Subject: Rack tray for our desktop security appliance

Hello,

We sell mounting kits for network equipment. Many small offices now move their desktop appliance into a cabinet, where it lies loose on other equipment with its adapter hanging by the lead. We need a 1U rack mount tray kit for one model, about 2,000 a year.

The racks are 19-inch, to EIA-310, with 450 mm between the posts and screws up to M6. Only the front posts can be used. There is equipment directly above and below, so the loaded tray must stay within its own 44.45 mm. Cabinets are shallow: 250 mm behind the front posts at most.

The appliance is 284 x 148 x 27 mm and weighs 1.1 kg. It has twelve network jacks and a DC socket on one long side, and four M3 inserts, 6 mm deep, in its base, on 186 x 84 mm about its middle. Most customers want the jacks at the front, some at the rear. Plugging and unplugging puts about 30 N on it. It gives off 15 W and has no fan.

The adapter must ride along. Allow for 120 x 65 x 35 mm, with a 3.2 mm lead and a plug up to 20 mm across, which has to reach the front. With leads, plan for 3 kg in all. Changing the appliance on a bench is fine.

The tray should weigh under 1.4 kg, for postage, and look at home among black equipment in a dry room. We aim at 14 euros for the kit, ex works.

A small sheet-metal shop makes our kits. Its bending die for light sheet is 8 mm wide, and we can't pay for press tools for a single model.

Regards,
Purchasing, rack accessories

**Design reasoning**

**Three kilos on two ears**

The tray hangs from the front posts, so everything on it is a cantilever load. The brief plans for 3 kg. Spread over a 216 mm depth, that is 29.4 N x 108 mm = 3.2 N·m at the panel. The tray's own weight adds about 1 N·m. With the upper rack slots 37.7 mm above the ears' lower edge, the two upper screws share 4.2 / 0.0377, or about 110 N. The rack has no trouble with that. Sag is the harder problem, because the next unit can start 1.4 mm below the floor.

**Where the adapter goes**

On top of the appliance it doesn't fit: 27 + 35 mm is more than one U. Behind the appliance it would take the room that rear-facing plugs need, and put its weight at the far end of the cantilever. So it goes alongside. I set the appliance 51 mm left of centre, which leaves a bay 130 mm wide on the right.

The appliance stands 17 mm out of the panel. That brings its weight nearer the posts and gives the fingers something to grip.

**Getting the appliance in and keeping it there**

It could be lowered in from above, but then the panel would have to be open to its top edge, and would fall into two halves. Instead it slides in from the front through a window, and a 13 mm strip stays above it. A lip folded 10 mm rearward stiffens that strip. The window is cut right through the front fold, so the appliance slides flat on the floor. It is 285.2 mm wide and ends 28 mm above the floor. With a 0.08 mm coat that leaves 0.52 mm a side.

Two tabs bent up from the floor end its travel. They are 8.5 mm high over the floor's underside, so 7 mm above its top. The 8 mm die needs a flange of about 0.7 of its width, 5.6 mm, so it can bend them. They can't be much lower, as the flat of the appliance's rear starts 4.5 mm above its base. They can't be much higher either: in a reversed appliance the jacks start 9 mm above its base, and the tabs stay 2 mm below them.

Tabs alone don't hold against a pulled plug. A latch would add a part and a spring, for an appliance that is changed on the bench. Four M3 x 6 screws from below do it with the inserts already there. Their rectangle is symmetrical about the appliance's middle, so the same holes serve both ways round. At 30 N the shear is 30 / (4 x 5 mm²) = 1.5 MPa.

**Screw heads that may not show below**

A standard M3 countersunk head is up to 1.65 mm high, more than the sheet's thickness. I use an undercut head, 5.6 mm across and 1 mm high. Its countersink leaves 0.52 mm of land in 1.52 mm sheet, a third of the thickness. The screw reaches 4.5 mm into the insert, 1.5 diameters, and ends 1.5 mm short of the bottom.

**Sheet and gauge**

DC01 mild steel, 1.52 mm, is cheap, bends to a 1.3 mm inside radius and welds easily. In a dry room a black powder coat is protection enough. Aluminium of the same thickness would sag three times as much. Steel of 1.2 mm would leave 0.2 mm under the screw heads, and its floor would bend twice as far, as (1.52 / 1.2)³ = 2. Steel of 2 mm would bring the tray to 1.5 kg, over the limit.

**One blank, and its awkward corners**

Every 10,000 euros of tooling would add 5 euros to each of a first year's 2,000 kits, against a target of 14. So the tray is one laser-cut blank with seven bends: lip, two walls, three tabs and panel. There are no separate ears to cut, locate and join.

The walls are 19 mm high and carry the floor. They have to be tied to the panel, or the front fold would open. In the flat blank, though, the ear and the wall's front end want the same metal. So the middle of the wall's end stands back, and the wall reaches the panel in two places. A foot, 3 to 7 mm up, lies inboard of the ear in the blank. A horn, 23 to 29 mm up, lies outside it. The panel's lower edge steps up 2.8 mm beside the ears to leave metal for the feet.

Each is closed with a 1.5 mm TIG fillet. Their middles are 21 mm apart, so each side carries 2.1 N·m / 0.021 m = 100 N. The horn pulls and the foot presses. The foot is the smaller, 4 x 1.52 mm, and sees 16 MPa on average; the peak at the sharp corner is higher.

**A floor that starts high**

I estimate that the rear edge drops about 2 mm at 3 kg, the tray's own weight included. A level floor would sink towards the unit below. The floor is therefore welded 0.5 degrees high, which lifts its rear edge by 213 x sin 0.5° = 1.9 mm, and it settles about level. This costs a wedge in the welding fixture and half a degree more bend at the panel.

Level isn't enough. In the window the floor's front edge has no fold under it and sinks about 0.5 mm, and the adapter's strap runs under the floor, 1 mm thick. The U ends only 0.4 mm below a standard panel. With the floor flush with the panel's foot, the edge would hang out of the U by 0.1 mm and the strap by 0.6 mm. The floor therefore lies 1 mm above the ears' lower edge. In the blank the ears then reach 1 mm further towards the walls, whose ends stand back by as much.

**The adapter and its lead**

A third tab, facing the rear, locates the adapter. A polyester strap, 20 mm wide, 1 mm thick and 450 mm long, goes down through a 26 x 5 mm slot near the rear edge, under the floor, up through the tab's opening and back over the adapter. Its buckle lies behind the adapter. Between tab and slot there are 143 mm. A second slot and seven 4 mm holes take other ties.

The plug has to reach the front. A panel hole for a 20 mm plug would leave a large gap in the face. Instead the plug drops through a 24 mm square in the floor and comes forward under the panel, on the bench. The lead is then pressed up through a slit that narrows to a 3 mm throat, into a 4 mm eye in the panel. At 3.2 mm thick it snaps in, and the eye holds it above the floor.

**Air**

With no fan, the top and rear stay open. Three floor openings, one under the appliance and two at the rear left, add 187 cm².

**Making and assembly**

1. Laser-cut the blank, holes first, and deburr it, as leads lie on its edges.
2. Bend the lip, walls and tabs, and the panel last, over a die at most 450 mm long, as the ears reach 1 mm below the floor.
3. Weld the corners in the fixture, and the earth stud into its hole from outside, and dress them.
4. Countersink from below, wash, mask the earth stud and the wall round it, and powder coat, hung by the 5 mm corner holes.
5. Pack with the four bought screws, the strap and the earth lead with its nut and toothed washer.
6. On the customer's bench, slide in the appliance, screw it down, strap the adapter, lay the lead and bolt the earth lead to its stud. Then fit the tray to the rack and connect the earth lead to the rack's earth, before the adapter is plugged in.

**Check against the brief**

- Rack fit: met. The panel is 482.6 x 43.66 mm. Slots of 10.5 x 6.8 mm, on 465.1 x 31.75 mm, pass M6 after coating. The body is 444.5 mm wide, and under 448 mm over weld beads and coat.
- Within its own U when loaded: not shown yet, to be measured. The U ends 1.4 mm below the floor. At 3 kg the floor's front edge in the window sinks about 0.5 mm, the price of sliding the appliance in flat, which leaves 0.9 mm. Under the strap, 1.4 - 1 = 0.4 mm is left once the floor has settled level. That is gone if the rear sinks a fifth more than estimated, and the strap can then touch a unit below that fills its height. A floor welded 0.1 degrees low costs as much: 213 x sin 0.1° = 0.4 mm. Before release the fixture's tolerance must be added to the sag; if the two use up the gap, the floor must start higher or the strap leave the underside. The rack slots also let the tray hang 0.3 mm low on M6 screws, and more on thinner ones, so it must be centred in its U before they are tightened.
- Depth: met, 216 mm of the 250 mm.
- Mass: met. 96,000 mm² x 1.52 mm of steel is 1.15 kg, against 1.4 kg. The strap and the earth lead add less than 0.1 kg to the parcel.
- Load of 3 kg: to be tested. I estimate a peak of 80 to 90 MPa at 3 kg. A 30 N press on one rear corner comes to about 205 MPa. DC01 can yield from 140 MPa, so even that may leave a set, and a hard knock all the more. This is open: the front corners, where the walls meet the panel and the bending is greatest, must be stiffened, or a sheet with a guaranteed yield above 205 MPa chosen, before release.
- Plug forces: met, by the four screws, at 1.5 MPa of shear where a steel screw bears over 100 MPa.
- Jacks front or rear: met, by the symmetrical screw holes and tabs that end 2 mm below the jacks.
- Adapter and plug: met, with a 143 x 130 mm bay for 120 x 65 mm and a 24 mm opening for 20 mm. On the level floor the adapter and strap reach 1 + 1.52 + 35 + 1 = 38.5 mm, below the panel's top at 43.66 mm. The strap is packed with the screws, and adds to the kit's cost; sideways, its grip alone holds the adapter.
- Cooling at 15 W: to be tested.
- Black, for a dry room: met, by the powder coat.
- Cost: not costed. The single blank, mild steel and the lack of press tools serve it; the strap and the earthing count against it.

The appliance screws are not captive. The coat covers both faces of the ears, so the rack screws can't be trusted to earth the tray, and a damaged mains lead could make it live. An M4 stud inside the left wall, masked from the coat, therefore takes a lead to the rack's earth: 4 mm², green and yellow, 1 m long, with a ring terminal at each end.

The model below shows the stud, but not the strap and the earth lead, which come loose in the box. Next:

1. Stiffen the front corners or choose the stronger sheet, and set the welding fixture's tolerance. Then, with the strap fitted, load a sample with 3 kg and measure what hangs below the U, then run the appliance in it, with equipment directly above and below, and measure how warm it gets; release waits for both tests.
2. Price the whole kit. The tray's drawing can go out before that, but no kit can.

design.py (build123d, millimetres) builds the pieces and their assembly, and ends with product, the parts list, where each made piece names the folder of its shop programs. Its other words: bodies: what moves as one, the first standing still; joins: how the copies of a body hold; joints: a tree, each at 0 in the pose drawn; after: joints that move first; stops: copies that meet at the end of a range; cables: drawn only; order: each copy with the way it comes from, and how far; show: about six seconds of the product at work; stands: false if it is held, hung or bolted down; mounted: what a wall, door or bench holds; comes_out: pulls right out; prop: only held or worked on; carries: the load of its use; yearly: how many are made in a year; spec: the ratings, loads, sizes and flows of such a product; tools: tool points with their payload.

FILE: design.py
"""1U rack tray for a desktop network appliance: one folded blank of 16-gauge steel."""
from build123d import *


MATERIAL = "steel DC01"
T, R = 1.52, 1.3                    # sheet, and inside bend radius
BEND = R + T                        # outside bend radius
RELIEF, GAP = BEND + 1, 2           # depth and width of the bend reliefs
EDGE_R, CUT_R = 1, 0.8              # outer and inner corners of the blank

# Rack face: EIA-310, 19 inch, 1U; the slots pass M6, 10-32 and 12-24 screws
PANEL_W, PANEL_H = 482.6, 43.66
FLOOR_UP = 1                        # the floor lies this far above the ears' lower edge, so that front edge and strap stay in the U
PANEL_TOP = PANEL_H - FLOOR_UP
RACK_PITCH, RACK_SLOT = (465.1, 31.75), (10.5, 6.8)

# Body: it passes the 450 between the posts
BODY_W, DEPTH, WALL_H = 444.5, 216, 19
FOLD_W = BODY_W - 2 * RELIEF
LIP_W, LIP_D, LIP_R = 442, 10, 2

# The floor is welded half a degree high at the rear: under its rated load it settles level, clear of the unit below
RISE = 0.5
FOLD_Z = FLOOR_UP + BEND
FOLD_AXIS = Axis((0, BEND, FOLD_Z), (1, 0, 0))
FLOOR = Plane(Pos(0, BEND, FOLD_Z) * Rot(RISE, 0, 0) * Pos(0, -BEND, -BEND))      # its underside

# Front corners: in the blank an ear takes the middle of the wall's end, so the wall meets the panel by a foot and a horn
FOOT_Z, FOOT_H = 3, 7
HORN_Z, HORN_H, HORN_TOP, HORN_BASE = 23, 29, 5, 15
WALL_Y = RELIEF + FLOOR_UP          # the middle stands back to here, clear of the ear in the blank
WALL_END = [(WALL_Y, FOOT_Z, 0), (T, FOOT_Z, 0), (T, FOOT_H, 0), (WALL_Y, FOOT_H, CUT_R), (WALL_Y, HORN_Z, CUT_R),
            (T, HORN_Z, 0), (T, HORN_H, 0), (HORN_TOP, HORN_H, EDGE_R), (HORN_BASE, WALL_H, 0)]     # y, z, radius
STEP_W, STEP_H = 453, 1.8           # inboard of the rack slots the panel's lower edge lies this far above the floor's underside, to leave metal for the feet
WELD_GAP = 0.2                      # closed by a 1.5 TIG fillet round each foot and horn; the beads are left off

# Appliance, and the window that guides it
UNIT_W, UNIT_D, UNIT_H, UNIT_R, UNIT_EDGE = 284, 148, 27, 15, 1.5
BASE_H, BASE_INSET = 3, 4
UNIT_X, UNIT_Y = -51, 57
STOP_GAP = 0.2                      # room for the coat: pushed home, the appliance lies over its screw holes
STOP_Y = UNIT_Y + UNIT_D / 2 + STOP_GAP
WINDOW_W, WINDOW_TOP = UNIT_W + 1.2, T + UNIT_H + 1

# Tabs: places of the bearing face, and (width, height, the way along y that this face looks)
TAB_H = 8.5                         # below the plugs of an appliance whose ports face the rear
STOP_TABS = [(-186, STOP_Y), (33, STOP_Y)], (42, TAB_H, -1)
ADAPTER_TAB = [(176, 42)], (34, TAB_H, 1)
TABS = [(x, y, *size) for places, size in (STOP_TABS, ADAPTER_TAB) for x, y in places]
TAB_ROOM = 14                       # the opening before a tab

# Floor openings
VENTS = [(-167.5, 172.5, 73, 51), (-59.5, 172.5, 113, 51), (UNIT_X, 55, 152, 61)]     # x, y, width, depth
VENT_R = 3
PASS_X, PASS_Y, PASS_SIDE = 129, 32, 24         # on the bench, the DC plug goes through here and forward under the panel
SLIT_W = 4.5                        # its lead follows along this slit
THROAT_W, EYE_Z = 3, 4.5            # and snaps through a throat at the fold into an eye, where it rests on metal
STRAP_SLOTS, STRAP_SLOT = [(99, 187.5), (174.5, 187.5)], (26, 5)
CORNER_HOLES, PANEL_HOLE, HOLE_D = [(x, y) for x in (-204, 204) for y in (32, 204)], (108, 24), 5
TIE_HOLES = [(143, 91), (143, 191), (150, 155), *[(x, 141.5) for x in (125.5, 143, 181.5, 190)]]
TIE_D = EYE_D = 4

# Earth stud M4 x 12: set in a hole in the left wall, welded from outside and dressed flush; masked from the coat
EARTH_AT, EARTH_D, EARTH_L, EARTH_PITCH = (190, 11), 4, 12, 0.7         # y and z of its axis

# Appliance screws: its four inserts lie on a rectangle about its middle, so the same holes serve either way round
INSERTS = [(x, y) for x in (-93, 93) for y in (-42, 42)]
INSERT_MOUTH = 3.5                  # their lead-in
SCREW_HOLES = [(UNIT_X + x, UNIT_Y + y) for x, y in INSERTS]
SCREW_D, SCREW_L, PITCH, HEAD_D, HEAD_H, TIP = 3, 6, 0.5, 5.6, 1, 0.3       # M3 x 6, undercut head: flush in this sheet
SCREW_HOLE = 3.6                    # ISO 273 coarse; a third of the sheet stays as land

# The appliance's ports, grouped 2, 8 and 2, and its lead
PORT_X, PORT_Z, PORT_PITCH, GROUP_GAP, PORT_DEPTH = -6.5, 9, 14.5, 4.5, 14
RJ45 = [(11.9, 6.8), (6.3, 8.5), (4.06, 10.5)]  # jack and its latch slots, as plain pockets
DC_X, DC_Z, DC_D, DC_PIN = 96, 13.5, 6.5, 2.5
LEAD_D, FERRITE_D, FERRITE_L, FERRITE_AT = 3.2, 11, 18, (115, 138)
BARREL, GRIP, PLUG_AT = (5.5, 10), (9, 24), (147, 16)                   # DC plug 5.5 x 2.5

UP, DOWN = (Align.CENTER, Align.CENTER, Align.MIN), (Align.CENTER, Align.CENTER, Align.MAX)


def folded(plane, corners, length):
    """Sheet bent round the corners of its middle line, half its length to each side of the plane."""
    with BuildPart() as strip:
        with BuildSketch(plane):
            with BuildLine():
                FilletPolyline(*corners, radius=R + T / 2)
            trace(line_width=T)
        extrude(amount=length / 2, both=True)
    return strip.part


def edges_at(part, along, axis, value):
    return part.edges().filter_by(along).filter_by_position(axis, value - 0.01, value + 0.01)


def floor_and_walls():
    """All that lies behind the front fold, drawn level."""
    mid, side, mouth = T / 2, (BODY_W - T) / 2, PASS_Y - PASS_SIDE / 2
    with BuildPart() as floor:
        add(folded(Plane.XZ.offset(-(BEND + DEPTH) / 2),
                   [(-side, WALL_H), (-side, mid), (side, mid), (side, WALL_H)], DEPTH - BEND))
        fillet(edges_at(floor, Axis.X, Axis.Z, WALL_H).group_by(Axis.Y)[-1], EDGE_R)

        # corner reliefs, the window's sill, the lead slit and the openings
        with BuildSketch():
            with GridLocations(BODY_W, 0, 2, 1):
                RectangleRounded(2 * RELIEF, 2 * WALL_Y, CUT_R)
            with Locations((UNIT_X, 0)):
                RectangleRounded(WINDOW_W, 2 * RELIEF, CUT_R)
            with Locations((PASS_X, 0)):
                Polygon((-THROAT_W / 2, BEND), (THROAT_W / 2, BEND), (SLIT_W / 2, mouth), (-SLIT_W / 2, mouth), align=None)
            for x, y, w, d in VENTS + [(PASS_X, PASS_Y, PASS_SIDE, PASS_SIDE)]:
                with Locations((x, y)):
                    RectangleRounded(w, d, VENT_R)
            with Locations(STRAP_SLOTS):
                SlotOverall(*STRAP_SLOT)
            with Locations(CORNER_HOLES):
                Circle(HOLE_D / 2)
            with Locations(TIE_HOLES):
                Circle(TIE_D / 2)
            for x, y, w, h, way in TABS:
                with Locations((x, y + way * (TAB_ROOM - BEND) / 2)):
                    RectangleRounded(w + 2 * GAP, TAB_ROOM + BEND, CUT_R)
                with Locations((x, y)), GridLocations(w + GAP, 0, 2, 1):
                    RectangleRounded(GAP, 2 * RELIEF, CUT_R)
        extrude(amount=WALL_H, mode=Mode.SUBTRACT)
        with Locations([Location((x, y, 0), (180, 0, 0)) for x, y in SCREW_HOLES]):
            CounterSinkHole(SCREW_HOLE / 2, HEAD_D / 2, T, 90)          # countersunk from below

        # foot and horn of each wall
        with BuildSketch(Plane.YZ.offset(side), Plane.YZ.offset(-side)):
            with BuildLine():
                FilletPolyline([(y, z) for y, z, r in WALL_END], radius=[r for y, z, r in WALL_END], close=True)
            make_face()
        extrude(amount=mid, both=True)

        # tabs, bent up out of their openings
        for x, y, w, h, way in TABS:
            add(folded(Plane.YZ.offset(x), [(y - way * RELIEF, mid), (y - way * mid, mid), (y - way * mid, h)], w))
            fillet(edges_at(floor, Axis.Y, Axis.Z, h).filter_by_position(Axis.X, x - w, x + w), EDGE_R)

        # earth stud, from the middle of the left wall inwards
        with Locations(Location((-side, *EARTH_AT), (0, 90, 0))):
            Cylinder(EARTH_D / 2, EARTH_L - mid, align=UP)
    return floor.part


def make_tray():
    mid = T / 2
    with BuildPart() as tray:
        # panel with its ears; window and lead slit run right through the fold
        with BuildSketch(Plane((0, 0, FLOOR_UP), x_dir=(1, 0, 0), z_dir=(0, -1, 0))):       # heights from the floor's underside
            with Locations((0, PANEL_H / 2 - FLOOR_UP)):
                RectangleRounded(PANEL_W, PANEL_H, EDGE_R)
                with GridLocations(*RACK_PITCH, 2, 2):
                    SlotOverall(*RACK_SLOT, mode=Mode.SUBTRACT)
            with Locations((0, -FLOOR_UP)):
                Trapezoid(STEP_W + 2 * (STEP_H + FLOOR_UP), STEP_H + FLOOR_UP, 45, align=(Align.CENTER, Align.MIN), mode=Mode.SUBTRACT)
            for z, width in ((0, FOLD_W), (PANEL_TOP, LIP_W)):
                with Locations((0, z)):
                    Rectangle(width, 2 * BEND, mode=Mode.SUBTRACT)
                    with GridLocations(width + GAP, 0, 2, 1):
                        RectangleRounded(GAP, 2 * RELIEF, CUT_R, mode=Mode.SUBTRACT)
            with Locations((UNIT_X, 0)):
                RectangleRounded(WINDOW_W, 2 * WINDOW_TOP, CUT_R, mode=Mode.SUBTRACT)
            with Locations((PASS_X, EYE_Z)):
                Circle(EYE_D / 2, mode=Mode.SUBTRACT)
                Rectangle(THROAT_W, EYE_Z, align=(Align.CENTER, Align.MAX), mode=Mode.SUBTRACT)
            with Locations(PANEL_HOLE):
                Circle(HOLE_D / 2, mode=Mode.SUBTRACT)
        extrude(amount=-T)

        # front fold, lip and floor
        revolve(tray.faces().filter_by(Plane.XY).filter_by_position(Axis.Z, FOLD_Z - 0.01, FOLD_Z + 0.01), FOLD_AXIS, 90 + RISE)
        add(folded(Plane.YZ, [(mid, PANEL_H - RELIEF), (mid, PANEL_H - mid), (LIP_D, PANEL_H - mid)], LIP_W))
        fillet(edges_at(tray, Axis.Z, Axis.Y, LIP_D), LIP_R)
        add(FLOOR * floor_and_walls())
    return tray.part


def make_appliance():
    """The customer's unit, which the tray only holds."""
    ports = [(PORT_X + (i - 5.5) * PORT_PITCH + GROUP_GAP * ((i > 9) - (i < 2)), PORT_Z) for i in range(12)]
    with BuildPart() as unit:
        with BuildSketch(Plane.XY.offset(BASE_H)):
            RectangleRounded(UNIT_W, UNIT_D, UNIT_R)
        extrude(amount=UNIT_H - BASE_H)
        fillet(unit.edges().filter_by(Plane.XY), UNIT_EDGE)
        with BuildSketch():
            RectangleRounded(UNIT_W - 2 * BASE_INSET, UNIT_D - 2 * BASE_INSET, UNIT_R - BASE_INSET)
        extrude(amount=BASE_H)
        with BuildSketch(Plane.XZ.offset(UNIT_D / 2)):
            with Locations(ports):
                for w, h in RJ45:
                    Rectangle(w, h, align=(Align.CENTER, Align.MIN))
            with Locations((DC_X, DC_Z)):
                Circle(DC_D / 2)
                Circle(DC_PIN / 2, mode=Mode.SUBTRACT)
        extrude(amount=-PORT_DEPTH, mode=Mode.SUBTRACT)
        with Locations([Location((x, y, 0), (180, 0, 0)) for x, y in INSERTS]):
            CounterSinkHole(SCREW_D / 2, INSERT_MOUTH / 2, SCREW_L, 90)
    return unit.part


def make_screw():
    with BuildPart() as screw:
        Cone(HEAD_D / 2 - HEAD_H, HEAD_D / 2, HEAD_H, align=DOWN)
        Cylinder(SCREW_D / 2, SCREW_L, align=DOWN)
        chamfer(screw.edges().group_by(Axis.Z)[0], TIP)
        with PolarLocations(0, 2, angular_range=180):                   # cross recess
            Box(2.4, 0.6, 0.9, align=DOWN, mode=Mode.SUBTRACT)
    return screw.part


def make_ferrite():
    with BuildPart() as ferrite:
        Cylinder(FERRITE_D / 2, FERRITE_L)
        fillet(ferrite.edges().filter_by(GeomType.CIRCLE), EDGE_R)
        Hole(LEAD_D / 2)
    return ferrite.part


def make_plug():
    with BuildPart() as plug:
        Cylinder(GRIP[0] / 2, GRIP[1], align=UP)
        fillet(plug.edges().filter_by(GeomType.CIRCLE), EDGE_R)
        with Locations((0, 0, GRIP[1])):
            Cylinder(BARREL[0] / 2, BARREL[1], align=UP)
            Cylinder(DC_PIN / 2, BARREL[1], align=UP, mode=Mode.SUBTRACT)
    return plug.part


def on_floor(*point):
    return list(FLOOR.from_local_coords(point))


FERRITE_Z, PLUG_Z, LEAD_Z = (T + d / 2 for d in (FERRITE_D, GRIP[0], LEAD_D))
LEAD = [((45, 145, LEAD_Z), (1, 0.2, 0)), ((68, 165, LEAD_Z), (0.5, 1, 0)), ((89, 182, LEAD_Z), (1, 0, 0)),
        ((109, 165, LEAD_Z), (0.4, -1, 0)),
        *[((FERRITE_AT[0], FERRITE_AT[1] + way * FERRITE_L / 2, FERRITE_Z), (0, -1, 0)) for way in (1, -1)],
        ((122, 102, LEAD_Z), (0.2, -1, 0)), ((131, 44, LEAD_Z), (0.1, -1, 0)), ((*PLUG_AT, PLUG_Z), (1, 0, 0))]
SCREWS, UNDONE = [f"screw {i + 1}" for i in range(len(INSERTS))], 360 * SCREW_L / PITCH
FORWARD, BELOW = list(-FLOOR.y_dir), list(-FLOOR.z_dir)

if __name__ == "__main__":
    screw, floor = make_screw(), FLOOR.location
    assembly = Compound(children=[
        Location() * make_tray(),  # Tray-1
        floor * Location((UNIT_X, UNIT_Y, T)) * make_appliance(),  # Appliance-1
        *[floor * Location((x, y, 0), (180, 0, 0)) * screw for x, y in SCREW_HOLES],  # Screw
        floor * Location((*FERRITE_AT, FERRITE_Z), (90, 0, 0)) * make_ferrite(),  # Lead ferrite-1
        floor * Location((*PLUG_AT, PLUG_Z), (0, 90, 0)) * make_plug(),  # Lead plug-1
    ])

product = {
    "name": "1U rack tray for a desktop network appliance",
    "yearly": 2000,
    "pieces": {
        "Tray": {"folder": "tray", "material": MATERIAL, "finish": "#343436 paint",       # black powder coat
                 "threads": [{"male": True, "d": EARTH_D, "pitch": EARTH_PITCH, "from": on_floor(T - BODY_W / 2, *EARTH_AT),
                              "to": on_floor(EARTH_L - BODY_W / 2, *EARTH_AT)}]},
        "Screw": {"bought": "countersunk screw M3x6, undercut head, cross recess", "material": "cold-heading steel C10C", "finish": "zinc steel",
                  "threads": [{"male": True, "d": SCREW_D, "pitch": PITCH, "from": [0, 0, -HEAD_H], "to": [0, 0, -SCREW_L]}]},
        "Appliance": {"bought": "desktop network appliance 284 x 148 x 27, 15 W", "prop": True, "material": "ABS", "grams": 1100,
                      "finish": "#d6d6d6 plastic", "inside": "black plastic",
                      "threads": [{"male": False, "d": SCREW_D, "pitch": PITCH, "from": [x, y, 0], "to": [x, y, SCREW_L]} for x, y in INSERTS]},
        "Lead ferrite": {"bought": "ferrite sleeve on the appliance's DC lead", "prop": True, "material": "PVC", "grams": 6, "finish": "black plastic"},
        "Lead plug": {"bought": "DC plug 5.5 x 2.5 on the appliance's lead", "prop": True, "material": "PVC", "grams": 4, "finish": "black plastic"},
    },
    "bodies": {"frame": ["Tray-1"], "appliance": ["Appliance-1"], **{name: [f"Screw-{i}"] for i, name in enumerate(SCREWS, 1)}},
    "joins": [["Lead ferrite-1", "Tray-1", "rests"], ["Lead plug-1", "Tray-1", "rests"]],
    # the appliance is fitted and changed on the bench, with the tray out of the rack
    "joints": [
        {"name": "draw", "type": "slide", "on": "frame", "moves": "appliance", "at": on_floor(UNIT_X, 0, T), "axis": FORWARD,
         "range": [-STOP_GAP, STOP_Y], "comes_out": True, "after": dict.fromkeys(SCREWS, UNDONE)},
        *[{"name": name, "type": "screw", "on": "appliance", "moves": name, "at": on_floor(x, y, 0), "axis": BELOW,
           "pitch": PITCH, "range": [0, UNDONE], "comes_out": True} for name, (x, y) in zip(SCREWS, SCREW_HOLES)],
    ],
    "stops": [{"joint": "draw", "at": -STOP_GAP, "between": ["Appliance-1", "Tray-1"]}],
    "cables": [{"d": LEAD_D, "finish": "black rubber", "through": [["frame", on_floor(*at), way] for at, way in LEAD]}],
    "order": [
        {"put": ["Tray-1"]},
        {"put": ["Appliance-1"], "from": FORWARD, "travel": UNIT_D},
        {"put": ["Screw-1", "Screw-2", "Screw-3", "Screw-4"], "from": BELOW, "travel": 2 * SCREW_L},
        {"put": ["Lead ferrite-1", "Lead plug-1"], "from": [0, 0, 1], "travel": PANEL_H},
    ],
    "show": [{"move": dict.fromkeys(SCREWS, UNDONE), "seconds": 1}, {"move": {"draw": 100}, "seconds": 2},
             {"move": {"draw": 0}, "seconds": 2}, {"move": dict.fromkeys(SCREWS, 0), "seconds": 1}],
    "stands": False,
    "mounted": ["Tray-1"],          # by its ears alone, on the rack's own four screws and cage nuts
    "carries": [{"on": ["Tray-1"], "newtons": 30}],      # appliance, adapter and leads: 3 kg at most
    "spec": {"size": [PANEL_W, None, PANEL_H], "grams": 1150, "rated_kg": 3, "mates": [["Tray-1", "rack 19 1U"]],
             # what leaves the rack is the loaded tray, once the rack's four screws are out
             "swap": {"pull": [0, -1, 0], "grip": "Tray-1", "tools": True}},
}
